**To:** design office
**Subject:** kick-off, compact underwater inspection ROV

Harbour authorities, dam owners and police dive teams want to look before they send a diver. They work from small boats, with hand tools and no crane. We will build them a compact tethered inspection vehicle, 60 a year.

**It must**
- work at 120 m, in sea and fresh water of 0 to 30 °C, sealed to IP68
- make 1 m/s in still water, rise and sink, turn on the spot, and edge sideways to line up on a target
- show the pilot the view ahead and astern in the dark, and look 40 degrees up, down and to each side without turning the vehicle
- throw at least 4,000 lumens ahead
- warn of water in any sealed space
- change between sea and fresh water trim with hand tools
- let the wearing parts of its propulsion be changed on the boat without opening the main electronics.

**It must fit**
- our deck supply: isolated 300 V DC, 600 W
- our 12.7 mm tether, 150 m long. The vehicle's end must stand a 400 N pull along the vehicle.
- the scanning sonar that some customers add: 72 mm across, 92 mm high, 0.48 kg, 12 V, three M4 threads on a 48 mm circle, lead through the middle of its base. Its upper 50 mm must see all round. The vehicle must also work without it.
- a carrying case of 650 x 460 x 400 mm inside, sonar fitted and tether lead off.

**Handling:** one person carries it, so 22 kg in air at most. Wherever it is lifted, allow 400 N.

**Money:** works cost below $8,000 without sonar, tether and deck supply, and no more than $5,000 for all special tooling.

**Means:** we are a small subsea equipment firm with machining, sheet metal, welding, printing, bonding and electronics benches. Outside suppliers cast, mould, extrude, forge, plate, anodise and heat-treat for us.

**Design reasoning**

## What 120 metres asks

120 m is 12 bar. I design for 15 bar (1.5 MPa), a margin of 1.25. The other loads are 400 N up at the lifting point and 400 N along the vehicle at the tether. A vehicle that hovers must weigh what it displaces, so mass saved in one place returns as ballast in another.

## One barrel, with a view out of each end

The converter, the control boards and both cameras share one air-filled hull, whose barrel is 175 mm outside with a 14 mm wall.

- **Hoop stress at the bore:** 2 x 1.5 x 87.5² / (87.5² - 73.5²) = 10 MPa. At the edge of a port it rises about 2.5 times, to 25 MPa. PVC crushes near 55 MPa.
- **Buckling as a long tube:** 2,800 x (14/80.5)³ / 3.4 = 4.3 MPa, nearly three times the load while the PVC is cool.
- **Domes:** 80 mm radius, 8 mm wall, 1.5 x 76 / (2 x 8) = 7 MPa.

| Choice | Taken | Rejected | Why it loses |
|---|---|---|---|
| Hull | PVC, 14 mm | Aluminium, about 5 mm | Too thin for blind screw holes; collars cannot be solvent-cemented; the kilogram saved becomes ballast |
| View | Acrylic domes | Flat windows | 31 mm thick for 10 MPa over a 144 mm opening, with a narrower view |
| Rise and sway | Two canted thrusters outside | Tunnel through the hull | A 64 mm tunnel and its walls take half of the 147 mm bore, and sway needs another thruster |
| Shaft sealing | Two lip seals | Magnetic coupling | Two magnet rotors and a pressure-tight wall in each of four thrusters |

## Four thrusters, and a vehicle that heels

Two thrusters push ahead, 258 mm apart. Two stand beside the barrel, canted 25 degrees outward. All four share one design but for the saddle, the propeller's hand and the leak probe's place.

A 62 mm propeller takes 0.15 N m at 5,000 rpm, or 79 W. An ideal ducted propeller would turn that into 42 N; I count on 28 N. The pair gives 56 N ahead. Drag at 1 m/s is about 0.5 x 1,025 x 0.8 x 0.073 m² = 30 N, which leaves at most 26 N for the tether and for thrust lost with speed.

| Axis | Needs | Has |
|---|---|---|
| Propeller | 0.15 + 0.015 N m for seals and bearings | Motor 0.17 N m, 0.20 peak |
| Propeller shaft, axial | 28 N thrust + 42 N water pressure (1.5 x 28 mm²) | Two 626 ball bearings either side of a collar |
| Camera tilt | 0.12 kg x 9.81 x 0.04 m = 0.05 N m | Geared servo 0.20 N m, 0.35 peak |
| Camera pan | Friction and heel, below the tilt's need | The same servo |

One canted thruster alone heels the vehicle with 28 N x 0.12 m = 3.4 N m. The righting moment is at most 17.8 kg x 9.81 x 0.02 m = 3.5 N m. The pair therefore always runs together, with linked current limits. Run against each other they are held to 4.5 N each, which gives 2 x 4.5 x sin 25° = 3.8 N sideways and, with 2 x 4.5 x 0.12 = 1.1 N m, about 18 degrees of heel.

## A cartridge that comes out on the boat

Motor, mount, bearings, seals, shaft and propeller form one cartridge that slides into a PVC can. The leads plug in under a tail cap, so the barrel stays shut. The aluminium nose carries the motor's 21 W of loss to the water. A slotted dog joins motor and shaft, so neither set of bearings fights the other. Beyond the seals the shaft drops from 6 to 5 mm, and its pin hole and thread pass the lips untouched.

## Cameras in still air

Each camera's pan and tilt axes cross at its dome's centre. It swings 45 degrees each way at a constant distance from the acrylic, and needs no moving seal. Astern, an LED ring rides outside a black shield whose lip passes 1.5 mm from the dome, which keeps reflections out of the picture.

## 600 watts in a plastic hull

Four motors take 440 W, two lamps 60 W and the rest about 40 W: 540 W. Some 33 W arise inside the barrel. The PVC wall alone passes 0.19 m² x 0.17 / 0.014 = 2.3 W/K, a rise of 14 K. A finned cooler and fan stir the air; I estimate 67 °C at the converter's case in water of 30 °C. A thermistor throttles the motors from 70 °C.

## Trim by the disc

The vehicle displaces about 17.4 litres, or 17.8 kg in the sea. The skids are flooded pipes that hold steel rods and 20 steel discs on studs behind the end caps. A disc weighs 47 g under water. Fresh water carries 0.43 kg less, and the vehicle floats about 0.1 kg light in the sea, so two discs off each of four studs (0.38 kg) restore the trim. One screw frees each cap.

The skids reach 4 mm beyond the dome crowns at each end and meet a flat wall first.

## Sixty a year, and no moulds

One injection mould for the ducts, about $8,000, would exceed the whole tooling limit. Every mechanical piece we make is cut from stock or formed on simple tools.

| Pieces | Material | Process | What it asks of the shape |
|---|---|---|---|
| Barrel, collars, bezels, saddles, cans, ducts, lamp shrouds | PVC | Saw, turn, mill, cement | Round bodies; saddles join them to the barrel |
| Skids, caps, plugs, brackets, sonar plate and blanking cap | PVC | Sawn pipe; turn; mill | Caps fit the pipe's loose bore |
| Handle | HDPE | Mill | One flat profile; it floats |
| Domes, lamp windows | Acrylic | Form, anneal, turn; turn | Plain seats, no holes |
| Noses, duct spiders, lamp housings, lead tubes of lamps and sonar, yokes, glare shield | 6061-T6, black anodised | Turn, mill | Heat paths and thin webs |
| Mounts, spacers, key washer, pilot pins | 6061-T6 | Turn, mill | Dry places only |
| Propeller shafts, dogs, lead tubes of thrusters, ballast | 316 | Turn; the shaft also ground and chromed | Stepped diameters |
| Chassis and camera sheet parts | 5052-H32 | Laser, bend | 2 mm bent, 3 mm flat |

Motors, seals, bearings, propellers, servos, cameras, LED modules, converter and connectors are bought. The four circuit boards are our own, in FR4.

## Leads and order of work

No lead runs outside except the tether. Each pod's leads pass through its saddle in a potted tube with an O-ring at each end. Inside, three looms lie in clips along the top of the bore and end at one panel that faces the bow.

The loom clips and collars are cemented to the barrel first; then pods, sonar, tether bulkhead and handle go on. The wired chassis slides in from astern, the looms plug in at the bow, and the front head follows. The domes close, and a vacuum test checks the barrel's seals. Skids and the tether lead come last. For service the bow dome and front head lay the panel open; the chassis leaves astern.

## Check against the brief

| Target | Verdict |
|---|---|
| 120 m, IP68 | To be tested; stresses above are at 15 bar |
| 0 to 30 °C water | To be tested; 67 °C estimated at the warm end; the NBR and FKM seals serve down to about -20 °C |
| 1 m/s | To be tested; 56 N against 30 N and the tether, whose drag has to be worked out first, with the thrust lost at that speed |
| Rise, sink, turn | Met: 2 x 28 x cos 25° = 51 N down, and less up, where the propellers run in reverse; the drive pair turns it |
| Edge sideways | Met as a creep only, 3.8 N, heeled about 18 degrees |
| View 40 degrees | Met: 45, at both ends; astern, the tether lead can hang in the picture, and the drive ducts hide what lies more than 52 degrees to the side at their height; how far the LED ring lights the view in the dark is still to be tested |
| 4,000 lm | Missed on paper: 2 x 3,600 at the LEDs. The guard's lip cuts off what an LED sheds beyond about 54 degrees, a third of its light, and reflector and window usually take 10 to 15%, which leaves 2 x 3,600 x sin² 54° x 0.85 = 4,005 lm. The guard's tongue stands in the outer side of the beam and takes about 11% of that, which leaves 4,005 x 0.89 = 3,560 lm. By the same sum LED modules of 2,200 lm would leave 2,180 lm. Before release the lamps need LED modules of 4,100 lm (2 x 4,100 x sin² 54° x 0.85 x 0.89 = 4,060 lm), for about 8 W more in all; the light ahead is still to be tested, in water of 30 °C |
| Leak warning | Missed in part: probes in the hull and four thrusters, none in the lamps or the sonar's port. Each of these three spaces needs its own probe before release; how the leads pass the potted tubes and plugs has to be worked out |
| Sea and fresh trim | To be tested in water; eight discs take off 0.38 kg where about 0.3 kg is needed |
| Propulsion service | Met; a canted thruster's tail cap needs its skid unscrewed first |
| 300 V, 600 W | To be tested: 540 W at the vehicle at full thrust, with 60 W left for loss in the tether, or 52 W with the stronger lamps; at 2 A its power pair may then have 13 ohms at most, there and back |
| Tether, 400 N | Met: 8.6 N m of tipping against 1.9 kN x 15 mm = 28 N m from the bulkhead's spring |
| Lift, 400 N | Met: handle bar 7 MPa, where HDPE yields near 25; barrel threads 2 MPa, or 4 with the pull over one leg, where PVC shears near 30 |
| Sonar | Met: its upper 50 mm starts 5 mm above the handle; when it is absent a cap seals its port, and each bow stud takes one more disc |
| Case | Met: 584 x 413 x 362 mm in 650 x 460 x 400 mm |
| 22 kg | Met: specified at 19.5 kg; trim should settle it near 17.7 kg |
| 60 a year | Not shown: stock and standard machines serve, but the shop hours have to be worked out |
| Cost | Not costed; PVC stock, one thruster design and no moulds serve it. Before release parts and labour must be summed against $8,000, and the forming tools against $5,000 |

The model still has the 3,600 lm LED modules, and it lacks the leak probes for the two lamps and the sonar's port.

Weak spots that stay open: in a cross current the pilot must head into the flow; the buyer has yet to be asked whether that will do. The motor has 3% in hand at full thrust, on estimated torque: if more than 0.17 N m is measured, it needs a propeller of finer pitch or a stronger motor. The barrel's 36 blind threads are cut in PVC and meant to be used once; a saddle that comes off again needs inserts like the collars'. Warm PVC loses stiffness, and with it buckling margin, which has to be worked out for the wall at full power in water of 30 °C. No anodes are fitted, so the anodising and the isolating paste in the screw threads must stay sound; unless a long soak in sea water proves them, noses, spiders, lamp housings and the aluminium lead tubes need anodes.

design.py (build123d, millimetres) builds the pieces and their assembly, and ends with product, the parts list, where each made piece names the folder of its shop programs. Its other words: bodies: what moves as one, the first standing still; joins: how the copies of a body hold; joints: a tree, each at 0 in the pose drawn; cables: drawn only; order: each copy with the way it comes from, and how far; show: about six seconds of the product at work; yearly: how many are made in a year; spec: the ratings, loads, sizes and flows of such a product; drives: what moves each axis; tools: tool points with their payload; balances: it walks, flies, swims or balances. Part 1 of 4:

FILE: design.py
"""SeaOtter-2 inspection ROV: x aft, y to starboard, z up."""

import math
from typing import NamedTuple

from build123d import *


# ---------------------------------------------------------------- modelling aids

class Arc(NamedTuple):
    """A point of a half section that is reached by an arc; r > 0 is convex."""
    d: float
    z: float
    r: float


class Drilled(NamedTuple):
    """A hole that runs along -Z of its place."""
    place: Location
    d: float
    depth: float
    tap: float = 0
    tap_depth: float = 0
    sink: float = 0
    flat: bool = False
    ream: bool = False


PITCH = {2: 0.4, 3: 0.5, 4: 0.7, 5: 0.8, 6: 1.0, 10: 1.0, 16: 1.5, 20: 1.5, 26: 1.5}       # M10 and over are fine threads
CLEAR = {2: 2.4, 3: 3.4, 4: 4.5, 5: 5.5, 6: 6.6}
SINK = {3: 6.72, 4: 8.96}                                               # ISO 10642 heads
FLIP = Rot(180, 0, 0)
ON_BASE = (Align.CENTER, Align.CENTER, Align.MIN)
HANGING = (Align.CENTER, Align.CENTER, Align.MAX)
BOTH = (-1, 1)


def sin(degrees):
    return math.sin(math.radians(degrees))


def cos(degrees):
    return math.cos(math.radians(degrees))


def tan(degrees):
    return math.tan(math.radians(degrees))


def up(z):
    return Pos(0, 0, z)


def flank(x, angle):
    """On the hull's axis at x, with Z turned from the top toward port."""
    return Pos(x, 0, 0) * Rot(angle, 0, 0)


def radial(angle, r, z):
    """On a round piece at radius r and height z, with Z pointing outward."""
    return Rot(0, 0, angle) * Pos(r, 0, z) * Rot(0, 90, 0)


def axial(angle, r, z):
    return Rot(0, 0, angle) * Pos(r, 0, z)


def point(place, *local):
    return (place * Pos(*local)).position


def way(place, *local):
    return (point(place, *local) - place.position).normalized()


def tapped(place, size, thread, depth=None, flat=False):
    return Drilled(place, round(size - PITCH[size], 1), depth or thread + 2 * PITCH[size], size, thread, flat=flat)


def half_section(*corners):
    """A turned piece's outline, up the outside and down the inside: (diameter, z), with a third number for a chamfer."""
    points = []
    for before, here, after in zip(corners[-1:] + corners[:-1], corners, corners[1:] + corners[:1]):
        if isinstance(here, Arc) or len(here) == 2:
            points.append(here if isinstance(here, Arc) else Arc(*here, 0))
            continue
        corner = Vector(here[0] / 2, here[1])
        for other in (before, after):
            cut = corner + (Vector(other[0] / 2, other[1]) - corner).normalized() * here[2]
            points.append(Arc(2 * cut.X, cut.Y, 0))
    return points


def section(points):
    with BuildSketch(Plane.XZ) as sketch:
        with BuildLine():
            for a, b in zip(points[-1:] + points[:-1], points):
                ends = (a.d / 2, a.z), (b.d / 2, b.z)
                RadiusArc(*ends, -b.r) if b.r else Line(*ends)
        make_face()
    return sketch.sketch


def ring_section(inner, outer, low, high):
    return section(half_section((inner, low), (outer, low), (outer, high), (inner, high)))


def groove_section(root, start, width):
    return ring_section(root, root + 10, start, start + width)


def drill(holes):
    """Cuts the holes in the part that is being built."""
    for hole in holes:
        mouth = hole.tap or hole.d
        tip = 0 if hole.flat else hole.d / 2 * tan(31)
        corners = [(0, -hole.depth - tip), (hole.d, -hole.depth)]
        if hole.tap:
            corners += [(hole.d, -hole.tap_depth), (hole.tap, -hole.tap_depth)]
        if hole.sink:
            corners += [(mouth, (mouth - hole.sink) / 2), (hole.sink, 0)]
        corners += [(hole.sink or mouth, 0.5), (0, 0.5)]
        face = Face(Wire.make_polygon([(d / 2, 0, z) for d, z in corners]))
        add(hole.place * Solid.revolve(face, 360, Axis.Z), mode=Mode.SUBTRACT)


def channel(plane, width, depth):
    """A U of sheet, open toward +y, with the outside of its web on y = 0."""
    with BuildSketch(plane) as sketch:
        with Locations((0, depth)):
            RectangleRounded(width, 2 * depth, BEND_R + SHEET)
            RectangleRounded(width - 2 * SHEET, 2 * (depth - SHEET), BEND_R, mode=Mode.SUBTRACT)
            Rectangle(2 * width, depth, align=(Align.CENTER, Align.MIN), mode=Mode.SUBTRACT)
    return sketch.sketch


def corners_near(sketch, spots):
    return [sketch.vertices().sort_by_distance(spot)[0] for spot in spots]


# ---------------------------------------------------------------- hull

HULL_Z = 166
BARREL_D, BARREL_L = 175, 380
BARREL_WALL = 14
HULL_R = BARREL_D / 2
BORE_R = HULL_R - BARREL_WALL
SPOT = 1.5
COLLAR_D, COLLAR_BACK, COLLAR_RIM = 188, 30, 3
COLLAR_BORE = 144
SEAT_X = 204                                        # the dome's seat
COLLAR_FLANGE = SEAT_X - BARREL_L / 2
BARREL_END_D, BARREL_END_L = 173, 16.3              # the tube's ends are cut round and square for the collars
COLLAR_SOCKET = BARREL_END_D + 0.1
DOME_R, DOME_CENTRE = 80, 4
DOME_WALL, DOME_FLANGE_D, DOME_FLANGE = 8, 170, 7
DOME_RECESS = DOME_FLANGE_D + 0.4
DOME_RING = (155, 3.53)                             # O-ring, squeezed 23%
DOME_GROOVE = (155, 164.4, 2.7)                     # inner and outer diameter, depth
BEZEL_H, BEZEL_BORE = 12, 161.5
BEZEL_FLATS = 178                                   # it comes off between the drive ducts
INSERT_D, INSERT_L = 5, 8                           # the bezel's screws, undone at every service, run in stainless inserts
BEZEL_SEATS = [axial(22.5 + 45 * k, 89.5, BEZEL_H) for k in range(8)]
DOWEL_D, DOWEL_L, DOWEL_R = 3, 10, 80.5             # clocks the collar
EAR_D, EAR_R, EAR_ANGLES, NOTCH = 16, 67.5, (0, 125, -125), 4.5             # 1.5 is spare under the dome, for the chassis' length
ENDS = [Rot(0, 0, 180), Location()]                 # bow and stern, X looking out
OUTWARD = Location(Plane((0, 0, 0), x_dir=(0, 0, 1), z_dir=(1, 0, 0)))      # Z out of an end, X up

# Stations on the barrel
POD_OFFSET, CANT, DRIVE_X, CANTED_X = 129, 25, 144, 4
LAMP_OFFSET, LAMP_X = 124, -148
SONAR_X, TETHER_X, BRACKET_X = -120, 130, 148
VENT_X = 60
SIDES = (1, -1)                                     # port, starboard
DRIVE_PADS = [flank(DRIVE_X, side * 90) for side in SIDES]
CANTED_PADS = [flank(CANTED_X, side * (90 + CANT)) for side in SIDES]
LAMP_PADS = [flank(LAMP_X, side * 90) for side in SIDES]
SONAR_PAD = flank(SONAR_X, 0)
TETHER_SEAT = flank(TETHER_X, 0) * up(HULL_R - 2)
VENT_SEAT = flank(VENT_X, 180) * up(HULL_R - SPOT)

# Saddles, in the frame of their station
SCREW_R, EAR_ANGLE, EAR_EDGE, SADDLE_FILLET = 95, 19, 6.5, 5.5
DRIVE_SADDLE_L, LAMP_SADDLE_L = 54, 34
POD_RISER, LAMP_RISER = 36, 30
CANTED_SADDLE, CANTED_CORNER = (96, 40), 5
SONAR_SADDLE, SONAR_CORNER, SONAR_SADDLE_TOP = 70, 6, 98
DRIVE_SEATS = [flank(17 * i, EAR_ANGLE * j) * up(SCREW_R) for i in BOTH for j in BOTH]
LAMP_SEATS = [flank(0, EAR_ANGLE * j) * up(SCREW_R) for j in BOTH]
CANTED_SEATS = [Pos(41 * i, 10 * j, SCREW_R) for i in BOTH for j in BOTH]
SONAR_SEATS = [Pos(24 * i, 10 * j, SCREW_R) for i in BOTH for j in BOTH]
PADS = [*((pad, DRIVE_SEATS) for pad in DRIVE_PADS), *((pad, CANTED_SEATS) for pad in CANTED_PADS),
        *((pad, LAMP_SEATS) for pad in LAMP_PADS), (SONAR_PAD, SONAR_SEATS)]
SADDLE_SEATS = [pad * seat for pad, seats in PADS for seat in seats]

# Feedthroughs: one under each saddle, potted round its leads, with an O-ring in the barrel and one in its pod
PORT_D, PORT_FLANGE_D, PORT_FLANGE, PORT_BORE = 16, 20, 3, 9
PORT_R = HULL_R - SPOT
PORT_PASS_D = PORT_D + 1                            # an O-ring passes untouched
FEED_D, FEED_IN, FEED_SHORT, FEED_LONG = PORT_D - 0.1, 12, 17, 25
FEED_RING = (12, 2)
HULL_GROOVE, SHORT_GROOVE, LONG_GROOVE = ((12.8, start, 2.65) for start in (-8, 11, 19.5))      # root, start, width
PORT_PLUG_D, PORT_PLUG_TOP = 8, FEED_LONG + 9       # lamps and sonar plug into their feedthroughs
POTTING_L, POTTING_BORE = 20, 5

# Handle
HANDLE_L, HANDLE_W, HANDLE_BAR, HANDLE_TOP = 158, 26, 22, 141
HANDLE_CORNER, HANDLE_INNER, HANDLE_EDGE = 16, 6, 4
HANDLE_FOOT, HANDLE_SEAT = HULL_R - 1.2, HANDLE_BAR + 0.6
HANDLE_LEG_X = (HANDLE_L - HANDLE_BAR) / 2
HANDLE_RISE = 31.5
HANDLE_SEATS = [Pos(HANDLE_LEG_X * i, 5 * j, HANDLE_FOOT + HANDLE_RISE) for i in BOTH for j in BOTH]

# Skids
SKID_D, SKID_WALL, SKID_L, SKID_Y = 42.2, 5.15, 560, 82     # 1-1/4 inch schedule 80 pipe, ASTM D1785, whose bore lies between 31.3 and 32.5
SKID_BORE = SKID_D - 2 * SKID_WALL
CAP_D, CAP_H, CAP_PLUG, CAP_PLUG_D, CAP_SCREW_IN = 44, 12, 18, 31.2, 10
CAP_LIFT = (SKID_BORE - CAP_PLUG_D) / 2             # each screw draws what is inside against the pipe's crown
SKID_Z = CAP_D / 2 - CAP_LIFT - HULL_Z
CAP_SPOT = 0.8
CAP_SEAT_R = SKID_D / 2 - CAP_SPOT
BRACKET_W, BRACKET_BAND, LEG_ANGLE, LEG_WIDE, BRACKET_FILLET = 38, 7.5, 28, 15, 6
FOOT_IN, FOOT_OUT, FOOT_TOP, FOOT_H = SKID_Y - 10, SKID_Y + 14, SKID_Z + 30, 20
BRACKET_ANGLE = 16
BRACKET_SEATS = [flank(10 * i, 180 + BRACKET_ANGLE * j) * up(HULL_R + BRACKET_BAND) for i in BOTH for j in BOTH]
FOOT_SEATS = [Pos(0, SKID_Y * j, FOOT_TOP) for j in BOTH]
SKID_WASHER = (6.4, 12, 1.6)
BRACKETS = [Pos(BRACKET_X * i, 0, 0) for i in BOTH]
# The skids flood, and hold the ballast: a rod forward, and discs on a stud in each cap, which one screw frees. As drawn it floats level
# and just light in the sea. For fresh water two discs come off each stud; without the sonar each bow stud takes one more
DRAIN_D, DRAIN_X = 6, (-215, 0, 215)
BALLAST_D, BALLAST_L, BALLAST_X, SKID_PLUG_L = 30, 84, -127, 30
BALLAST_LIFT = (SKID_BORE - BALLAST_D) / 2
TRIM_T, TRIM_DISCS = 10, (7, 3)                     # in each bow and each stern cap; a stud takes eight
STUD_L, STUD_IN = 100, 10

# Sonar
PLATE_T, PLATE_W, PLATE_FORE, PLATE_AFT, PLATE_CORNER = 6, 72, 48, 36, 7
SONAR_BASE_D, SONAR_BASE_H, SONAR_D, SONAR_H = 72, 36, 60, 92
SONAR_Z = SONAR_SADDLE_TOP + PLATE_T
PLATE_SEATS = [Pos(29 * i, 29 * j, SONAR_Z) for i in BOTH for j in BOTH]
SONAR_SCREW_R = 24
SONAR_SCREWS = [axial(120 * k, SONAR_SCREW_R, SONAR_SADDLE_TOP + 0.1) * FLIP for k in range(3)]
# Without the sonar a cap seals on its feedthrough's O-ring, held to the plate by one of its screws. It is stowed on the bow disc
BLANK_D, BLANK_H, BLANK_DEEP, BLANK_FOOT, BLANK_REACH = 24, 21, 17, 9, 18
BLANK_AT, BLANK_SEAT = Pos(50, -12, 0) * Rot(0, 0, 90), Pos(16, 0, BLANK_FOOT)

# Tether
TETHER_D = 12.7
TETHER_THREAD, TETHER_FLANGE_D, TETHER_FLANGE, TETHER_NUT_TOP = 20, 30, 4, 11.5
TETHER_STUB = (13, 18)                              # diameter and top of the plug's pin
# The bulkhead is sealed twice, and drawn down by a nut. Its flats lie in a washer that the barrel's bore keeps from turning
TETHER_PORT_D, TETHER_WALL, SHANK_D, SHANK_FLATS, SHANK_L = 19, BARREL_WALL - 2, 16, 14, 41
SHANK_RING, SHANK_GROOVE = (15, 2), (15.8, -8, 2.65)
KEY_WASHER, BACK_NUT = (34, 40, 7), (24, 8)
# A disc spring, DIN 2093 B 31.5, keeps 1.9 kN on the flange while the PVC creeps and cools
SPRING_BORE, SPRING_D, SPRING_T, SPRING_FREE, SPRING_FITTED = 16.3, 31.5, 1.25, 2.15, 1.5
# The earth tag lies on a tooth washer between the two nuts: its contact pressure passes through steel alone
TOOTH_WASHER, TAG_T, TAG_D, TAG_REACH, TAG_BLADES = (17, 24, 1.2), 0.8, 24, 24, (155, 205)
SPRING_AT = up(-TETHER_WALL - KEY_WASHER[2] - SPRING_FITTED)
TOOTH_AT = SPRING_AT * up(-BACK_NUT[1] - TOOTH_WASHER[2])
TAG_AT = TOOTH_AT * up(-TAG_T)
# The tether's aramid core is potted in steel shells, so that the nut and the sleeve carry its pull, steel to steel
WHIP_FOOT, WHIP_RIM, WHIP_NECK_D, WHIP_SHELL_TOP = 8.5, 10, 17, 29
ELBOW_D, ELBOW_H, BOOT_D, BOOT_Z, BOOT_L = 28, 32, 18.8, 21.5, 72
TETHER_RING, VENT_RING = (22, 2), (11, 1.5)
VENT_THREAD, VENT_HEAD_D = 10, 18
INLINE = Location(Plane((310, -40, 165), z_dir=(38, -66, -65)))      # the in-line connector hangs from the whip
INLINE_D, INLINE_JOINT, INLINE_L, INLINE_TAPER, LOCK_D, LOCK_FROM, LOCK_TO = 26, 106, 228, 36, 35, 80, 132
INLINE_PIN, LOCK_LIP, LOCK_NECK_D = (16, 14), 126, 22       # the pins are the vehicle's; the tether's live contacts are shrouded
INLINE_SHELL, INLINE_SHELL_BORE = 25, 18            # how far each shell reaches into its boot
WHIP_SOCKET = (up(HULL_Z) * TETHER_SEAT).inverse() * INLINE

# Three looms lie in clips along the bore, above the chassis' way in: port pods, tether, starboard pods
LOOM_ANGLE, LOOM_R, LOOM_X = 60, 69, (65, -15, -95)
LOOM_CLIP, LOOM_ROOM, LOOM_WALL, LOOM_FOOT = 10, (9, 5), 1.5, 18
LOOM_CLIPS = [flank(x, angle) for angle in (LOOM_ANGLE, 0, -LOOM_ANGLE) for x in LOOM_X]

BARREL_PORTS = [
    *(Drilled(pad * up(HULL_R), PORT_FLANGE_D + 0.5, SPOT, flat=True) for pad, _ in PADS),
    *(Drilled(pad * up(PORT_R), PORT_D, BARREL_WALL + 2, sink=PORT_D + 1, ream=True) for pad, _ in PADS),
    Drilled(TETHER_SEAT * up(2), TETHER_FLANGE_D + 2, 2, flat=True),
    Drilled(TETHER_SEAT, TETHER_PORT_D, BARREL_WALL + 2, sink=TETHER_PORT_D + 1, ream=True),
    Drilled(VENT_SEAT * up(SPOT), VENT_HEAD_D + 2, SPOT, flat=True),
    tapped(VENT_SEAT, VENT_THREAD, BARREL_WALL + 2),
]
BARREL_HOLES = [                                    # all blind, so that the wall stays shut
    *(tapped(seat * up(HULL_R - SCREW_R), 4, 9.8, 11) for seat in SADDLE_SEATS),
    *(tapped(bracket * seat * up(-BRACKET_BAND), 4, 9.8, 11) for bracket in BRACKETS for seat in BRACKET_SEATS),
    *(tapped(seat * up(-HANDLE_RISE), 4, 9.7, 10.9, flat=True) for seat in HANDLE_SEATS),
    *(Drilled(end * OUTWARD * Pos(DOWEL_R, 0, BARREL_L / 2), DOWEL_D, DOWEL_L / 2 + 1, ream=True) for end in ENDS),
]


def make_barrel():
    with BuildPart() as barrel:
        with BuildSketch(Plane.YZ):
            Circle(HULL_R)
            Circle(BORE_R, mode=Mode.SUBTRACT)
        extrude(amount=BARREL_L / 2, both=True)
        with BuildSketch(*(Plane(end * OUTWARD * up(BARREL_L / 2)) for end in ENDS)):
            Circle(COLLAR_D / 2)
            Circle(BARREL_END_D / 2, mode=Mode.SUBTRACT)
        extrude(amount=-BARREL_END_L, mode=Mode.SUBTRACT)
        with Locations(*((HANDLE_LEG_X * i, 0, HANDLE_FOOT) for i in BOTH)):
            Box(HANDLE_SEAT, 2 * HANDLE_W, 5, align=ON_BASE, mode=Mode.SUBTRACT)
        drill(BARREL_PORTS + BARREL_HOLES)
    return barrel.part


COLLAR = half_section(
    (COLLAR_SOCKET, -COLLAR_BACK, 0.8), (COLLAR_D, -COLLAR_BACK, 1.5), (COLLAR_D, COLLAR_RIM, 0.4), (DOME_RECESS, COLLAR_RIM, 0.5),
    (DOME_RECESS, 0), (COLLAR_BORE, 0, 0.5), (COLLAR_BORE, -COLLAR_FLANGE, 0.5), (COLLAR_SOCKET, -COLLAR_FLANGE))
INSERT_SEATS = [seat * up(COLLAR_RIM - BEZEL_H) for seat in BEZEL_SEATS]
INSERT_HOLES = [Drilled(seat, INSERT_D, INSERT_L + 1.5) for seat in INSERT_SEATS]
COLLAR_DOWEL = [Drilled(Pos(DOWEL_R, 0, -COLLAR_FLANGE) * FLIP, DOWEL_D + 0.1, DOWEL_L / 2 + 0.6)]
NOTCH_D = EAR_D + 0.4


def make_collar():
    with BuildPart() as collar:
        revolve(section(COLLAR), Axis.Z)
        revolve(ring_section(*DOME_GROOVE[:2], -DOME_GROOVE[2], 0), Axis.Z, mode=Mode.SUBTRACT)
        with Locations(*(axial(angle, EAR_R, 0) for angle in EAR_ANGLES)):
            Cylinder(NOTCH_D / 2, NOTCH, align=HANGING, mode=Mode.SUBTRACT)
        drill(INSERT_HOLES + COLLAR_DOWEL)
    return collar.part


DOME_IN = DOME_R - DOME_WALL
DOME = half_section(
    (2 * DOME_IN, 0), (DOME_FLANGE_D, 0, 0.5), (DOME_FLANGE_D, DOME_FLANGE),
    (2 * math.sqrt(DOME_R ** 2 - (DOME_FLANGE - DOME_CENTRE) ** 2), DOME_FLANGE), Arc(0, DOME_CENTRE + DOME_R, DOME_R),
    (0, DOME_CENTRE + DOME_IN), Arc(2 * DOME_IN, DOME_CENTRE, -DOME_IN))


def make_dome():
    with BuildPart() as dome:
        revolve(section(DOME), Axis.Z)
    return dome.part


BEZEL = half_section(
    (DOME_RECESS, COLLAR_RIM, 0.5), (COLLAR_D, COLLAR_RIM, 0.4), (COLLAR_D, BEZEL_H, 0.6), (BEZEL_BORE, BEZEL_H, 1.5),
    (BEZEL_BORE, DOME_FLANGE, 0.5), (DOME_RECESS, DOME_FLANGE))
BEZEL_HOLES = [Drilled(seat, CLEAR[4], BEZEL_H - COLLAR_RIM + 1) for seat in BEZEL_SEATS]


def make_bezel():
    with BuildPart() as bezel:
        revolve(section(BEZEL), Axis.Z)
        Box(2 * COLLAR_D, BEZEL_FLATS, 2 * BEZEL_H, align=ON_BASE, mode=Mode.INTERSECT)
        drill(BEZEL_HOLES)
    return bezel.part


def feedthrough_section(top):
    return half_section((PORT_BORE, -FEED_IN, 0.5), (FEED_D, -FEED_IN, 0.8), (FEED_D, 0), (PORT_FLANGE_D, 0, 0.3),
                        (PORT_FLANGE_D, PORT_FLANGE, 0.3), (FEED_D, PORT_FLANGE), (FEED_D, top, 0.8), (PORT_BORE, top, 0.5))


def make_feedthrough(top, pod_groove):
    with BuildPart() as tube:
        revolve(section(feedthrough_section(top)), Axis.Z)
        for groove in (HULL_GROOVE, pod_groove):
            revolve(groove_section(*groove), Axis.Z, mode=Mode.SUBTRACT)
    return tube.part


def make_short_feedthrough():
    return make_feedthrough(FEED_SHORT, SHORT_GROOVE)


def make_long_feedthrough():
    return make_feedthrough(FEED_LONG, LONG_GROOVE)


def key_washer_sketch():
    """Across the hull: a flat face for the nut, and a back of the bore's radius."""
    with BuildSketch(Plane.YZ) as sketch:
        Circle(BORE_R)
        with Locations((0, BORE_R - KEY_WASHER[2])):
            Rectangle(KEY_WASHER[1], BORE_R, align=(Align.CENTER, Align.MIN), mode=Mode.INTERSECT)
    return sketch.sketch


def key_hole_sketch():
    with BuildSketch() as sketch:
        Circle(SHANK_D / 2 + 0.2)
        Rectangle(SHANK_FLATS + 0.1, 2 * SHANK_D, mode=Mode.INTERSECT)
        fillet(sketch.vertices(), 2.6)
    return sketch.sketch


def make_key_washer():
    with BuildPart() as washer:
        extrude(key_washer_sketch(), amount=KEY_WASHER[0] / 2, both=True)
        extrude(key_hole_sketch(), amount=HULL_R, mode=Mode.SUBTRACT)
    return washer.part


def make_loom_clip():
    """Its foot is drawn as it lies on the bore."""
    width, height = LOOM_ROOM
    with BuildPart() as clip:
        with BuildSketch(Plane.YZ):
            with Locations((0, LOOM_R + height / 2)):
                Rectangle(LOOM_FOOT, height, align=(Align.CENTER, Align.MIN))
            with Locations((0, LOOM_R)):
                RectangleRounded(width + 2 * LOOM_WALL, height + 2 * LOOM_WALL, LOOM_WALL + 0.5)
                RectangleRounded(width, height, 0.5, mode=Mode.SUBTRACT)
                Rectangle(1, height, align=(Align.CENTER, Align.MAX), mode=Mode.SUBTRACT)
            Circle(BORE_R, mode=Mode.INTERSECT)
        extrude(amount=LOOM_CLIP / 2, both=True)
    return clip.part


# ---------------------------------------------------------------- saddles, handle, skids

CAN_D, SHROUD_D = 68, 56
SADDLE_PORT = [Drilled(up(PORT_R) * FLIP, PORT_FLANGE_D + 0.5, PORT_FLANGE + 0.2, flat=True), Drilled(up(PORT_R) * FLIP, PORT_PASS_D, 17)]


def saddle_holes(seats):
    return SADDLE_PORT + [Drilled(seat, CLEAR[4], 11) for seat in seats]


def saddle_sketch(riser, offset, cradle_d):
    """Across the hull: two ears on the barrel and a riser that cradles a tube."""
    ear = Vector(SCREW_R * sin(EAR_ANGLE) + EAR_EDGE * cos(EAR_ANGLE), SCREW_R * cos(EAR_ANGLE) - EAR_EDGE * sin(EAR_ANGLE))
    heel = ear - Vector(sin(EAR_ANGLE), cos(EAR_ANGLE)) * 15
    root = Vector(riser / 2, (SCREW_R - riser / 2 * sin(EAR_ANGLE)) / cos(EAR_ANGLE))
    half = [heel, ear, root, Vector(riser / 2, offset)]
    with BuildSketch(Plane.YZ) as sketch:
        Polygon(*((p.X, p.Y) for p in half), *((-p.X, p.Y) for p in half[::-1]), align=None)
        Circle(HULL_R, mode=Mode.SUBTRACT)
        with Locations((0, offset)):
            Circle(cradle_d / 2, mode=Mode.SUBTRACT)
        fillet(corners_near(sketch, [(root.X * j, root.Y) for j in BOTH]), SADDLE_FILLET)
        fillet(corners_near(sketch, [(ear.X * j, ear.Y) for j in BOTH]), 2)
    return sketch.sketch


def make_drive_saddle():
    with BuildPart() as saddle:
        extrude(saddle_sketch(POD_RISER, POD_OFFSET, CAN_D), amount=DRIVE_SADDLE_L / 2, both=True)
        drill(saddle_holes(DRIVE_SEATS))
    return saddle.part


def make_lamp_saddle():
    with BuildPart() as saddle:
        extrude(saddle_sketch(LAMP_RISER, LAMP_OFFSET, SHROUD_D), amount=LAMP_SADDLE_L / 2, both=True)
        drill(saddle_holes(LAMP_SEATS))
    return saddle.part


def make_canted_saddle():
    with BuildPart() as saddle:
        with BuildSketch(Plane.XY.offset(SCREW_R)):
            RectangleRounded(*CANTED_SADDLE, CANTED_CORNER)
        extrude(amount=-20)
        with Locations(up(SCREW_R)):
            Box(POD_RISER, CANTED_SADDLE[1], 10, align=ON_BASE)
        Cylinder(HULL_R, BARREL_L, rotation=(0, 90, 0), mode=Mode.SUBTRACT)
        with Locations(up(POD_OFFSET)):
            Cylinder(CAN_D / 2, 2 * CANTED_SADDLE[1], rotation=(90, 0, 0), mode=Mode.SUBTRACT)
        drill(saddle_holes(CANTED_SEATS))
    return saddle.part


SONAR_SADDLE_HOLES = [
    *(Drilled(seat * up(SONAR_SADDLE_TOP - SCREW_R), 8.5, SONAR_SADDLE_TOP - SCREW_R, flat=True) for seat in SONAR_SEATS),
    *saddle_holes(SONAR_SEATS), *(tapped(seat * up(-PLATE_T), 4, 18) for seat in PLATE_SEATS)]


def make_sonar_saddle():
    with BuildPart() as saddle:
        with BuildSketch(Plane.XY.offset(SONAR_SADDLE_TOP)):
            RectangleRounded(SONAR_SADDLE, SONAR_SADDLE, SONAR_CORNER)
        extrude(amount=-25)
        Cylinder(HULL_R, BARREL_L, rotation=(0, 90, 0), mode=Mode.SUBTRACT)
        drill(SONAR_SADDLE_HOLES)
    return saddle.part


PLATE_HOLES = [Drilled(up(SONAR_Z), PORT_PASS_D, PLATE_T + 1), *(Drilled(seat, CLEAR[4], PLATE_T + 1) for seat in PLATE_SEATS),
               *(Drilled(seat * up(0.1), CLEAR[4], PLATE_T + 1, sink=SINK[4] + 0.2) for seat in SONAR_SCREWS)]


def make_sonar_plate():
    with BuildPart() as plate:
        with BuildSketch(Plane.XY.offset(SONAR_SADDLE_TOP)):
            with Locations(((PLATE_AFT - PLATE_FORE) / 2, 0)):
                RectangleRounded(PLATE_FORE + PLATE_AFT, PLATE_W, PLATE_CORNER)
        extrude(amount=PLATE_T)
        drill(PLATE_HOLES)
    return plate.part


BLANK_HOLES = [Drilled(FLIP, PORT_D, BLANK_DEEP, sink=PORT_D + 2, flat=True, ream=True), tapped(Pos(SONAR_SCREW_R, 0, 0) * FLIP, 4, BLANK_FOOT + 1.5),
               Drilled(BLANK_SEAT, CLEAR[3], BLANK_FOOT + 1)]


def make_blanking_cap():
    with BuildPart() as cap:
        with BuildSketch():
            SlotCenterPoint((BLANK_REACH / 2, 0), (BLANK_REACH, 0), BLANK_D)
        extrude(amount=BLANK_FOOT)
        Cylinder(BLANK_D / 2, BLANK_H, align=ON_BASE)
        drill(BLANK_HOLES)
    return cap.part


HANDLE_HOLES = [hole for seat in HANDLE_SEATS for hole in (
    Drilled(Pos(seat.position.X, seat.position.Y, HANDLE_TOP), 7.6, HANDLE_TOP - seat.position.Z, flat=True), Drilled(seat, CLEAR[4], HANDLE_RISE + 1))]


def handle_sketch():
    with BuildSketch(Plane.XZ) as sketch:
        RectangleRounded(HANDLE_L, 2 * HANDLE_TOP, HANDLE_CORNER)
        RectangleRounded(HANDLE_L - 2 * HANDLE_BAR, 2 * (HANDLE_TOP - HANDLE_BAR), HANDLE_INNER, mode=Mode.SUBTRACT)
        with Locations((0, HANDLE_FOOT)):
            Rectangle(HANDLE_L, HANDLE_TOP, align=(Align.CENTER, Align.MIN), mode=Mode.INTERSECT)
    return sketch.sketch


def make_handle():
    with BuildPart() as handle:
        extrude(handle_sketch(), amount=HANDLE_W / 2, both=True)
        fillet([edge for face in handle.faces().filter_by(Plane.XZ) for edge in face.edges() if edge.center().Z > HANDLE_FOOT + 1], HANDLE_EDGE)
        drill(HANDLE_HOLES)
    return handle.part


BRACKET_HOLES = [*(Drilled(seat, CLEAR[4], 10) for seat in BRACKET_SEATS), *(Drilled(seat, CLEAR[6], 10) for seat in FOOT_SEATS)]


def bracket_sketch():
    """A band under the barrel, two splayed legs, and a foot on each skid."""
    def leg(z, inset=0):
        return FOOT_IN - inset - (z - FOOT_TOP) * tan(LEG_ANGLE), z

    def mirrored(half):
        return [*half, *((-y, z) for y, z in half[::-1] if y)]

    top, bottom = -HULL_R / 2, FOOT_TOP - FOOT_H
    keel = -(HULL_R + BRACKET_BAND) / cos(BRACKET_ANGLE)
    armpit = leg((keel + leg(0, LEG_WIDE)[0] * tan(BRACKET_ANGLE)) / (1 + tan(LEG_ANGLE) * tan(BRACKET_ANGLE)), LEG_WIDE)
    with BuildSketch(Plane.YZ) as sketch:
        Polygon(*mirrored([(FOOT_OUT, bottom), (FOOT_OUT, FOOT_TOP), leg(FOOT_TOP), leg(top)]), align=None)
        Polygon(*mirrored([leg(bottom, LEG_WIDE), armpit, (0, keel)]), align=None, mode=Mode.SUBTRACT)
        Circle(HULL_R, mode=Mode.SUBTRACT)
        with Locations(*((SKID_Y * j, SKID_Z) for j in BOTH)):
            Circle(SKID_D / 2, mode=Mode.SUBTRACT)
        fillet(corners_near(sketch, mirrored([leg(FOOT_TOP), armpit, (FOOT_OUT, FOOT_TOP)])), BRACKET_FILLET)
    return sketch.sketch


def make_skid_bracket():
    with BuildPart() as bracket:
        extrude(bracket_sketch(), amount=BRACKET_W / 2, both=True)
        drill(BRACKET_HOLES)
    return bracket.part


CAP_SEATS = [Pos((SKID_L / 2 - CAP_SCREW_IN) * i, 0, CAP_SEAT_R) for i in BOTH]
SKID_HOLES = [*(Drilled(seat * up(CAP_SPOT), 10, CAP_SPOT, flat=True) for seat in CAP_SEATS), *(Drilled(seat, CLEAR[5], 7) for seat in CAP_SEATS),
              *(Drilled(bracket * up(SKID_D / 2), CLEAR[6], 7) for bracket in BRACKETS),
              Drilled(up(SKID_D / 2), DRAIN_D, 7), *(Drilled(Pos(x, 0, -SKID_D / 2) * FLIP, DRAIN_D, 7) for x in DRAIN_X)]


def make_skid():
    with BuildPart() as skid:
        with BuildSketch(Plane.YZ):
            Circle(SKID_D / 2)
            Circle(SKID_BORE / 2, mode=Mode.SUBTRACT)
        extrude(amount=SKID_L / 2, both=True)
        drill(SKID_HOLES)
    return skid.part


SKID_CAP = half_section((0, -CAP_PLUG), (CAP_PLUG_D, -CAP_PLUG, 1), (CAP_PLUG_D, 0), (CAP_D, 0, 0.5), (CAP_D, CAP_H - 8),
                        Arc(CAP_D - 16, CAP_H, 8), (0, CAP_H))
CAP_STUD = up(-CAP_PLUG) * FLIP
SKID_CAP_HOLES = [tapped(radial(0, CAP_PLUG_D / 2, -CAP_SCREW_IN), 5, 9), tapped(CAP_STUD, 6, STUD_IN + 2)]


def make_skid_cap():
    with BuildPart() as cap:
        revolve(section(SKID_CAP), Axis.Z)
        drill(SKID_CAP_HOLES)
    return cap.part


BALLAST, SKID_PLUG = (half_section((0, -end), (BALLAST_D, -end, 1), (BALLAST_D, end, 1), (0, end)) for end in (BALLAST_L / 2, SKID_PLUG_L / 2))
# A setting rod, screwed off centre into the end, slides and turns each until its skid screw enters.
BALLAST_HOLES = [tapped(radial(0, BALLAST_D / 2, -BRACKET_X - BALLAST_X), 6, 17), tapped(axial(180, 9, -BALLAST_L / 2) * FLIP, 6, 8)]
SKID_PLUG_HOLES = [tapped(radial(0, BALLAST_D / 2, 0), 6, 17), tapped(axial(180, 9, SKID_PLUG_L / 2), 6, 8)]
TRIM_DISC = half_section((CLEAR[6], 0), (BALLAST_D, 0, 0.5), (BALLAST_D, TRIM_T, 0.5), (CLEAR[6], TRIM_T))


def make_ballast_rod():
    with BuildPart() as rod:
        revolve(section(BALLAST), Axis.Z)
        drill(BALLAST_HOLES)
    return rod.part


def make_skid_plug():
    with BuildPart() as plug:
        revolve(section(SKID_PLUG), Axis.Z)
        drill(SKID_PLUG_HOLES)
    return plug.part


def make_trim_disc():
    with BuildPart() as disc:
        revolve(section(TRIM_DISC), Axis.Z)
    return disc.part


# ---------------------------------------------------------------- thruster
# Z runs from the can's tail toward the propeller

CAN_BORE, CAN_L, POD_PORT_Z, CAN_END_D = 57, 118, 60, 64
MOUTH_D, MOUTH_L, MOUTH_RAMP = 58.4, 7.2, 20        # the O-rings pass the screw holes untouched, and are squeezed on a ramp behind them
SPIGOT_D, STEP_D, STEP_L = CAN_BORE - 0.12, MOUTH_D - 0.12, MOUTH_L - 0.2
CAN_RING = (52.07, 2.62)                            # AS568-137, squeezed 22%
TAIL_GROOVE, NOSE_GROOVE = (52.9, 10.2, 3.3), (52.9, 104.5, 3.3)
TAIL_L, TAIL_DOME = 16, 9                           # a canted thruster's cap comes off once its skid is unscrewed
PIP_D, PIP_H = 14, 4
THIRDS, BETWEEN = (0, 120, 240), (60, 180, 300)
CAN_SCREW_Z = (5, CAN_L - 5)
SUNK = 0.2                                          # a countersunk head lies this far under a round face
MOTOR_D, MOTOR_L, MOTOR_Z, MOTOR_PILOT, MOTOR_SHAFT, MOTOR_FLAT = 40, 71, 89, 15, 14, 2.5
NOSE_Z, NOSE_END, NOSE_END_D, REGISTER_D, REGISTER_L = 93, 150, 32, 36, 3
POCKET_IN, POCKET_OUT, POCKET_CORNER, NOSE_RIB = 25, 47, 5.3, 9
BEARING_D, BEARING_W, BEARING_Z, BEARING_RELIEF = 19, 6, (112, 128), 15.5       # 626
SEAL_D, SEAL_W, SEAL_Z, SEAL_BACKING, SHAFT_HOLE = 16, 4, (137.5, 144.5), 6.6, 8
SHAFT_D, SHAFT_FROM, SHAFT_STEP, SHAFT_END, SHAFT_COLLAR, SHAFT_THREAD = 6, 105, 182, 192, 8.5, 5
SHAFT_RUN = SHAFT_D - 0.06                          # before 0.02 of hard chrome, on which the lips run
LAND_END, LAND_LEAD = 152, 2                        # beyond it the shaft is thinner than the lips: pin hole and thread pass clear
SHAFT_RELIEF = (3.9, SHAFT_STEP, 1.5)
PIN_D, PIN_L, PIN_Z = 2, 12, (108, 167)
DOG_D, DOG_FROM, DOG_TO, DOG_SLOT, DOG_SLOT_DEPTH, SET_SCREW_Z = 14, 92, 110.5, 2.1, 4.5, 98
SPIDER_H, VANE, VANE_ROOT, SPIDER_PILOT = 12, 6, 3.5, 1.5
DUCT_FROM, DUCT_TO, DUCT_INLET_D, DUCT_WAIST_D, DUCT_OUTLET_D, DUCT_BORE, DUCT_SEAT = 142, 198, 78, 73, 70, 64, 65
SPIDER_D = DUCT_SEAT - 0.15
DUCT_SCREW_Z = NOSE_END + SPIDER_H / 2 + 0.5
PROP_D, PROP_PITCH, PROP_FROM, PROP_TO, PROP_HUB_D = 62, 44, 165, 183, 16      # 28 N at 5000 rpm and 0.15 N m
PROP_BORE = SHAFT_THREAD + 0.1
PROP_BLADE = [(6, 14, 3), (14, 20, 2.4), (22, 24, 1.8), (31.5, 17, 1.2)]        # radius, chord, thickness
PROBE = (4, 10, 4)
PROBE_R, WELL_PROBE_R = 25, 12                      # each lies lowest in its pod: on the cap's rim, or in the well of a canted one

CAN_SEATS = [radial(angle, CAN_D / 2 - SUNK, z) for z in CAN_SCREW_Z for angle in THIRDS]
MOTOR_SEATS = [axial(angle, 13, NOSE_Z + REGISTER_L) for angle in (90, 270)]
MOUNT_SEATS = [axial(angle, 24, MOTOR_Z) * FLIP for angle in THIRDS]
SPIDER_SEATS = [axial(angle, 11.5, NOSE_END + SPIDER_H - 3.2) for angle in THIRDS]
DUCT_SEATS = [radial(angle, DUCT_WAIST_D / 2 - SUNK, DUCT_SCREW_Z) for angle in BETWEEN]


def pod_place(pad, *along):
    return pad * Location(Plane((0, 0, POD_OFFSET), x_dir=(0, 0, 1), z_dir=along)) * up(-POD_PORT_Z)


SEAL_FROM = MOUTH_L + round((MOUTH_D - CAN_BORE) / 2 / tan(MOUTH_RAMP), 1)
CAN = half_section((MOUTH_D, 0, 0.5), (CAN_D, 0, 1), (CAN_D, CAN_L, 1), (MOUTH_D, CAN_L, 0.5), (MOUTH_D, CAN_L - MOUTH_L),
                   (CAN_BORE, CAN_L - SEAL_FROM), (CAN_BORE, SEAL_FROM), (MOUTH_D, MOUTH_L))
CAN_HOLES = [Drilled(radial(180, CAN_D / 2, POD_PORT_Z), PORT_D, 9, sink=PORT_D + 2.5, ream=True),
             *(Drilled(seat * up(SUNK), CLEAR[3], 6, sink=SINK[3] + 2 * SUNK) for seat in CAN_SEATS)]


def make_motor_can():
    with BuildPart() as can:
        revolve(section(CAN), Axis.Z)
        drill(CAN_HOLES)
    return can.part


TAIL_WELL, TAIL_FLARE, TAIL_FLOOR = 32, 46, 3       # room for the motor's plug and its leads
TAIL_CAP = half_section(
    (0, -TAIL_DOME - PIP_H), (PIP_D, -TAIL_DOME - PIP_H, 1), (PIP_D, -TAIL_DOME), (18, -TAIL_DOME), Arc(CAN_END_D, -2, 70), (CAN_END_D, 0), (STEP_D, 0),
    (STEP_D, STEP_L, 0.3), (SPIGOT_D, STEP_L), (SPIGOT_D, TAIL_L, 1), (TAIL_FLARE, TAIL_L), (TAIL_WELL, 9), (TAIL_WELL, TAIL_FLOOR), (0, TAIL_FLOOR))
TAIL_HOLES = [tapped(radial(angle, STEP_D / 2, CAN_SCREW_Z[0]), 3, 8.5) for angle in THIRDS]


def make_tail_cap():
    with BuildPart() as cap:
        revolve(section(TAIL_CAP), Axis.Z)
        revolve(groove_section(*TAIL_GROOVE), Axis.Z, mode=Mode.SUBTRACT)
        drill(TAIL_HOLES)
    return cap.part


BEARING_STOP = BEARING_Z[1] + BEARING_W
NOSE = half_section(
    (REGISTER_D, NOSE_Z, 0.5), (SPIGOT_D, NOSE_Z, 1), (SPIGOT_D, CAN_L - STEP_L), (STEP_D, CAN_L - STEP_L, 0.3), (STEP_D, CAN_L), (CAN_END_D, CAN_L),
    (CAN_END_D, CAN_L + 8), Arc(NOSE_END_D, NOSE_END, 40), (SEAL_D, NOSE_END, 0.5), (SEAL_D, SEAL_Z[0]), (SEAL_BACKING, SEAL_Z[0]),
    (SEAL_BACKING, BEARING_STOP + 1), (BEARING_RELIEF, BEARING_STOP + 1), (BEARING_RELIEF, BEARING_STOP), (BEARING_D, BEARING_STOP),
    (BEARING_D, BEARING_Z[0] - 2, 0.5), (REGISTER_D, BEARING_Z[0] - 2))
NOSE_HOLES = [*(tapped(seat * up(MOTOR_Z - NOSE_Z), 3, 7) for seat in MOUNT_SEATS),
              *(tapped(axial(angle, 11.5, NOSE_END), 3, 8.2) for angle in THIRDS),
              *(tapped(radial(angle, STEP_D / 2, CAN_SCREW_Z[1]), 3, 8.5) for angle in THIRDS)]


def nose_pockets_sketch():
    """Between the ribs that take the screws. The weight that they save lies in the skids."""
    with BuildSketch(Plane.XY.offset(NOSE_Z)) as sketch:
        Circle(POCKET_OUT / 2)
        Circle(POCKET_IN / 2, mode=Mode.SUBTRACT)
        with PolarLocations(0, len(THIRDS)):
            Rectangle(POCKET_OUT, NOSE_RIB, align=(Align.MIN, Align.CENTER), mode=Mode.SUBTRACT)
        fillet(sketch.vertices(), POCKET_CORNER)
    return sketch.sketch


def make_nose():
    with BuildPart() as nose:
        revolve(section(NOSE), Axis.Z)
        revolve(groove_section(*NOSE_GROOVE), Axis.Z, mode=Mode.SUBTRACT)
        extrude(nose_pockets_sketch(), amount=BEARING_STOP - NOSE_Z, mode=Mode.SUBTRACT)
        drill(NOSE_HOLES)
    return nose.part


END_PLAY = 0.2                                      # the mount's flange seats on the nose before its tube meets the bearing
MOUNT_BORE, MOUNT_TUBE_D, MOUNT_END = MOTOR_PILOT + 0.05, BEARING_D - 0.2, BEARING_Z[0] - END_PLAY
MOTOR_MOUNT = half_section(
    (MOUNT_BORE, MOTOR_Z, 0.4), (CAN_BORE - 1, MOTOR_Z, 0.4), (CAN_BORE - 1, NOSE_Z, 0.4), (REGISTER_D - 0.05, NOSE_Z),
    (REGISTER_D - 0.05, NOSE_Z + REGISTER_L, 0.5), (MOUNT_TUBE_D, NOSE_Z + REGISTER_L), (MOUNT_TUBE_D, MOUNT_END, 0.3), (MOUNT_BORE, MOUNT_END, 0.3))
MOUNT_HOLES = [*(Drilled(seat, CLEAR[3], 8) for seat in MOTOR_SEATS), *(Drilled(seat, CLEAR[3], 5) for seat in MOUNT_SEATS)]


def make_motor_mount():
    with BuildPart() as mount:
        revolve(section(MOTOR_MOUNT), Axis.Z)
        drill(MOUNT_HOLES)
    return mount.part


BEARING_SPACER = half_section((BEARING_RELIEF, BEARING_Z[0] + BEARING_W, 0.2), (MOUNT_TUBE_D, BEARING_Z[0] + BEARING_W, 0.3),
                              (MOUNT_TUBE_D, BEARING_Z[1], 0.3), (BEARING_RELIEF, BEARING_Z[1], 0.2))


def make_bearing_spacer():
    with BuildPart() as spacer:
        revolve(section(BEARING_SPACER), Axis.Z)
    return spacer.part


# It backs the outer seal, and holds the grease that both lips run in.
SEAL_SPACER_D, GREASE_D, GREASE_FROM, GREASE_TO = SEAL_D - 0.1, 13.5, SEAL_Z[0] + SEAL_W, SEAL_Z[1] - 1.5
SEAL_SPACER = half_section((GREASE_D, GREASE_FROM), (SEAL_SPACER_D, GREASE_FROM, 0.3), (SEAL_SPACER_D, SEAL_Z[1]), (SEAL_BACKING, SEAL_Z[1]),
                           (SEAL_BACKING, GREASE_TO), (GREASE_D, GREASE_TO))


def make_seal_spacer():
    with BuildPart() as spacer:
        revolve(section(SEAL_SPACER), Axis.Z)
    return spacer.part


DOG_BORE, DOG_PLAY_D = SHAFT_D + 0.02, SHAFT_D + 0.4
DRIVE_DOG = half_section((DOG_BORE, DOG_FROM, 0.3), (DOG_D, DOG_FROM, 0.4), (DOG_D, DOG_TO, 0.4), (DOG_PLAY_D, DOG_TO, 0.4),
                         (DOG_PLAY_D, SHAFT_FROM - 1), (DOG_BORE, SHAFT_FROM - 1))
DOG_HOLES = [tapped(radial(0, DOG_D / 2, SET_SCREW_Z), 3, 5.5)]


def make_drive_dog():
    with BuildPart() as dog:
        revolve(section(DRIVE_DOG), Axis.Z)
        with Locations(up(DOG_TO)):
            Box(DOG_SLOT, 2 * DOG_D, DOG_SLOT_DEPTH, align=HANGING, mode=Mode.SUBTRACT)
        drill(DOG_HOLES)
    return dog.part


SHAFT_SEAT = SHAFT_D + 0.005                        # k5 in the bearings
SHAFT = half_section(
    (0, SHAFT_FROM), (SHAFT_RUN, SHAFT_FROM, 0.4), (SHAFT_RUN, BEARING_Z[0] - 1), (SHAFT_SEAT, BEARING_Z[0]), (SHAFT_SEAT, BEARING_Z[0] + BEARING_W),
    (SHAFT_COLLAR, BEARING_Z[0] + BEARING_W), (SHAFT_COLLAR, BEARING_Z[1]), (SHAFT_SEAT, BEARING_Z[1]), (SHAFT_SEAT, BEARING_STOP),
    (SHAFT_RUN, BEARING_STOP + 1), (SHAFT_RUN, LAND_END), (SHAFT_THREAD, LAND_END + LAND_LEAD), (SHAFT_THREAD, SHAFT_END, 0.5), (0, SHAFT_END))
# The inner pin is pressed in. The outer one slips, and the propeller's hub shuts it in.
SHAFT_HOLES = [Drilled(radial(90, SHAFT_D / 2, z), PIN_D + fit, SHAFT_D + 1, ream=True) for z, fit in zip(PIN_Z, (-0.01, 0.03))]


def make_propeller_shaft():
    with BuildPart() as shaft:
        revolve(section(SHAFT), Axis.Z)
        revolve(groove_section(*SHAFT_RELIEF), Axis.Z, mode=Mode.SUBTRACT)
        drill(SHAFT_HOLES)
    return shaft.part


SPIDER_PILOT_D = SEAL_D - 0.1
SPIDER_HOLES = [Drilled(up(NOSE_END + SPIDER_H), SHAFT_HOLE, SPIDER_H + 3),
                *(Drilled(seat * up(3.2), 6, 3.2, flat=True) for seat in SPIDER_SEATS), *(Drilled(seat, CLEAR[3], 10) for seat in SPIDER_SEATS)]
VANE_HOLES = [tapped(radial(angle, SPIDER_D / 2, DUCT_SCREW_Z), 3, 7.5) for angle in BETWEEN]


def spider_sketch():
    with BuildSketch(Plane.XY.offset(NOSE_END)) as sketch:
        Circle(NOSE_END_D / 2)
        with PolarLocations(0, len(BETWEEN), start_angle=BETWEEN[0]):
            Rectangle(SPIDER_D, VANE, align=(Align.MIN, Align.CENTER))
        Circle(SPIDER_D / 2, mode=Mode.INTERSECT)
        fillet([v for v in sketch.vertices() if math.hypot(v.X, v.Y) < NOSE_END_D / 2 + 1], VANE_ROOT)
    return sketch.sketch


def make_duct_spider():
    with BuildPart() as spider:
        extrude(spider_sketch(), amount=SPIDER_H)
        with Locations(up(NOSE_END)):
            Cylinder(SPIDER_PILOT_D / 2, SPIDER_PILOT, align=HANGING)
        drill(SPIDER_HOLES + VANE_HOLES)
    return spider.part


DUCT = half_section(
    (DUCT_INLET_D - 4, DUCT_FROM), Arc(DUCT_INLET_D, DUCT_FROM + 2, 2), (DUCT_INLET_D, DUCT_FROM + 3.5), Arc(DUCT_WAIST_D, DUCT_FROM + 10.5, -14),
    (DUCT_WAIST_D, DUCT_FROM + 19), (DUCT_OUTLET_D, DUCT_TO, 0.6), (DUCT_BORE + 2, DUCT_TO, 0.4), (DUCT_BORE, PROP_TO),
    (DUCT_BORE, NOSE_END + SPIDER_H), (DUCT_SEAT, NOSE_END + SPIDER_H), (DUCT_SEAT, NOSE_END - 1), Arc(DUCT_INLET_D - 5, DUCT_FROM, 8.5))

DUCT_HOLES = [Drilled(seat * up(2 * SUNK), CLEAR[3], 6, sink=SINK[3] + 4 * SUNK) for seat in DUCT_SEATS]


def make_duct():
    with BuildPart() as duct:
        revolve(section(DUCT), Axis.Z)
        drill(DUCT_HOLES)
    return duct.part


def make_propeller(hand):
    """Three blades of one pitch; hand is 1 for right and -1 for left."""
    with BuildPart(mode=Mode.PRIVATE) as blade:
        for r, chord, thickness in PROP_BLADE:
            slope = hand * PROP_PITCH / (2 * math.pi * r)
            with BuildSketch(Plane((r, 0, (PROP_FROM + PROP_TO) / 2 + 1), x_dir=(0, 1, slope), z_dir=(1, 0, 0))):
                with BuildLine():
                    for j in BOTH:
                        ThreePointArc((-chord / 2 * j, 0), (0, thickness / 2 * j), (chord / 2 * j, 0))
                make_face()
        loft()
        Cylinder(PROP_D / 2, 2 * DUCT_TO, mode=Mode.INTERSECT)
    with BuildPart() as propeller:
        revolve(section(half_section((PROP_BORE, PROP_FROM), (PROP_HUB_D, PROP_FROM, 0.6), (PROP_HUB_D, PROP_TO, 1.2), (PROP_BORE, PROP_TO))), Axis.Z)
        with PolarLocations(0, 3):
            add(blade.part)
        with Locations(up(PROP_FROM)):
            Box(PIN_D + 0.1, PIN_L + 0.6, PIN_Z[1] + PIN_D / 2 - PROP_FROM, align=ON_BASE, mode=Mode.SUBTRACT)
    return propeller.part


MOTOR_BACK = MOTOR_Z - MOTOR_L
MOTOR_TERMINALS = (12, 10, 1.6)
MOTOR_TAPS = [tapped(seat * up(MOTOR_Z - NOSE_Z - REGISTER_L), 3, 6) for seat in MOTOR_SEATS]


def make_motor_case():
    with BuildPart() as case:
        revolve(section(half_section(
            (0, MOTOR_BACK), (MOTOR_D, MOTOR_BACK, 1), (MOTOR_D, MOTOR_Z, 0.5), (MOTOR_PILOT, MOTOR_Z), (MOTOR_PILOT, MOTOR_Z + 2, 0.3),
            (SHAFT_D + 0.1, MOTOR_Z + 2), (SHAFT_D + 0.1, MOTOR_Z - 9), (25, MOTOR_Z - 9), (25, MOTOR_BACK + 10), (SHAFT_D + 0.1, MOTOR_BACK + 10),
            (SHAFT_D + 0.1, MOTOR_BACK + 3), (0, MOTOR_BACK + 3))), Axis.Z)
        with Locations(up(MOTOR_BACK)):
            Box(*MOTOR_TERMINALS, align=HANGING)
        drill(MOTOR_TAPS)
    return case.part


def make_motor_rotor():
    with BuildPart() as rotor:
        revolve(section(half_section(
            (0, MOTOR_BACK + 3.1), (SHAFT_D, MOTOR_BACK + 3.1), (SHAFT_D, MOTOR_BACK + 10.1), (24, MOTOR_BACK + 10.1), (24, MOTOR_Z - 9.1),
            (SHAFT_D, MOTOR_Z - 9.1), (SHAFT_D, MOTOR_Z + MOTOR_SHAFT, 0.3), (0, MOTOR_Z + MOTOR_SHAFT))), Axis.Z)
        with Locations((MOTOR_FLAT + 1, 0, MOTOR_Z + 4)):
            Box(2, SHAFT_D, MOTOR_SHAFT, align=ON_BASE, mode=Mode.SUBTRACT)
    return rotor.part


def make_lip_seal():
    with BuildPart() as seal:
        revolve(section(half_section((SHAFT_D + 1, 0), (SEAL_D, 0, 0.4), (SEAL_D, SEAL_W), (SEAL_D - 2.6, SEAL_W), (SEAL_D - 2.6, 1.4), (SHAFT_D + 3, 1.4),
                                     (SHAFT_D + 2.4, SEAL_W - 0.6), (SHAFT_D + 0.6, SEAL_W - 0.6), (SHAFT_D - 0.3, SEAL_W - 1.5))), Axis.Z)
    return seal.part


def make_leak_probe():
    with BuildPart() as probe:
        Box(*PROBE, align=ON_BASE)
        fillet(probe.edges().filter_by(Axis.Z), 1)
    return probe.part


# ---------------------------------------------------------------- lamp
# Z runs forward from the shroud's rear end, and X points away from the hull.

LAMP_D, LAMP_L, LAMP_PORT_Z, LAMP_BACK_D, LAMP_BACK = 48, 66, 18, 50, 14
SHROUD_L, SHROUD_BORE, SHROUD_LIP_D, HOOD_BORE = 70, 48.2, 37, 42
TONGUE_L, TONGUE_ROOT, TONGUE_TIP, TONGUE_FILLET = 28, 30, 7, 5.5
LED_Z, LED_D, LED_T, LAMP_CAVITY, LAMP_WELL, LAMP_WELL_Z = 46, 35, 1.6, 36, 22, 8
WINDOW_D, WINDOW_T = 40, 10
WINDOW_Z = LAMP_L - WINDOW_T
WINDOW_RING, WINDOW_GROOVE = (36, 2), (36.8, WINDOW_Z + 3.5, 2.65)
LAMP_NOTCH_D, LAMP_NOTCH_Z = 8, -2.5
LAMP_NOTCHES = [axial(angle, LAMP_BACK_D / 2 + 1, LAMP_NOTCH_Z) for angle in (90, 270)]
LAMP_SCREWS = [radial(0, SHROUD_D / 2 - SUNK, z) for z in (28, 41)]
LED_SEATS = [axial(angle, 14.5, LED_Z + LED_T) for angle in (90, 270)]

SHROUD = half_section((SHROUD_BORE, 0, 0.5), (SHROUD_D, 0, 1), (SHROUD_D, SHROUD_L + TONGUE_L), (HOOD_BORE, SHROUD_L + TONGUE_L),
                      (HOOD_BORE, SHROUD_L), (SHROUD_LIP_D, SHROUD_L, 1.5), (SHROUD_LIP_D, LAMP_L), (SHROUD_BORE, LAMP_L))
SHROUD_HOLES = [Drilled(radial(180, SHROUD_D / 2, LAMP_PORT_Z), PORT_PASS_D, 7),
                *(Drilled(seat * up(SUNK), CLEAR[3], 6, sink=SINK[3] + 2 * SUNK) for seat in LAMP_SCREWS)]


def tongue_sketch():
    """The shroud's side view, with the tongue that guards the window on the outer side."""
    tip = SHROUD_L + TONGUE_L - 0.5
    with BuildSketch(Plane.YZ) as sketch:
        Rectangle(2 * SHROUD_D, SHROUD_L, align=(Align.CENTER, Align.MIN))
        Polygon((-TONGUE_ROOT / 2, SHROUD_L), (TONGUE_ROOT / 2, SHROUD_L), (TONGUE_TIP, tip), (-TONGUE_TIP, tip), align=None)
        fillet(corners_near(sketch, [(j * y, z) for j in BOTH for y, z in ((TONGUE_ROOT / 2, SHROUD_L), (TONGUE_TIP, tip))]), TONGUE_FILLET)
    return sketch.sketch


def make_lamp_shroud():
    with BuildPart() as shroud:
        revolve(section(SHROUD), Axis.Z)
        extrude(tongue_sketch(), amount=SHROUD_D, both=True, mode=Mode.INTERSECT)
        with Locations(up(SHROUD_L)):
            Box(SHROUD_D, SHROUD_D, TONGUE_L, align=(Align.MAX, Align.CENTER, Align.MIN), mode=Mode.SUBTRACT)
        drill(SHROUD_HOLES)
    return shroud.part


LAMP_HOUSING = half_section(
    (0, -LAMP_BACK), (14, -LAMP_BACK), Arc(LAMP_BACK_D, -5, 28), (LAMP_BACK_D, -0.2), (LAMP_D, -0.2), (LAMP_D, LAMP_L, 0.6), (WINDOW_D, LAMP_L, 0.8),
    (WINDOW_D, WINDOW_Z), (LAMP_CAVITY, WINDOW_Z), (LAMP_CAVITY, LED_Z), (LAMP_WELL, LED_Z, 0.4), (LAMP_WELL, LAMP_WELL_Z),
    (0, LAMP_WELL_Z - LAMP_WELL / 2 * tan(31)))
LAMP_HOLES = [Drilled(radial(180, LAMP_D / 2, LAMP_PORT_Z), PORT_D, 18, sink=PORT_D + 4, ream=True),
              *(tapped(seat * up(LAMP_D / 2 - SHROUD_D / 2 + SUNK), 3, 7.2) for seat in LAMP_SCREWS),
              *(tapped(seat * up(-LED_T), 3, 6) for seat in LED_SEATS)]


def make_lamp_housing():
    with BuildPart() as housing:
        revolve(section(LAMP_HOUSING), Axis.Z)
        with Locations(*LAMP_NOTCHES):
            Cylinder(LAMP_NOTCH_D / 2, LAMP_BACK, align=HANGING, mode=Mode.SUBTRACT)
        drill(LAMP_HOLES)
    return housing.part


WINDOW = half_section((0, WINDOW_Z), (WINDOW_D - 0.15, WINDOW_Z, 0.4), (WINDOW_D - 0.15, LAMP_L, 0.4), (0, LAMP_L))


def make_lamp_window():
    with BuildPart() as window:
        revolve(section(WINDOW), Axis.Z)
        revolve(groove_section(*WINDOW_GROOVE), Axis.Z, mode=Mode.SUBTRACT)
    return window.part


def make_led_module():
    with BuildPart() as module:
        with Locations(up(LED_Z)):
            Cylinder(LED_D / 2, LED_T, align=ON_BASE)
            Cylinder(6.5, LED_T + 1.2, align=ON_BASE)
        drill([Drilled(seat, CLEAR[3], 2) for seat in LED_SEATS])
    return module.part
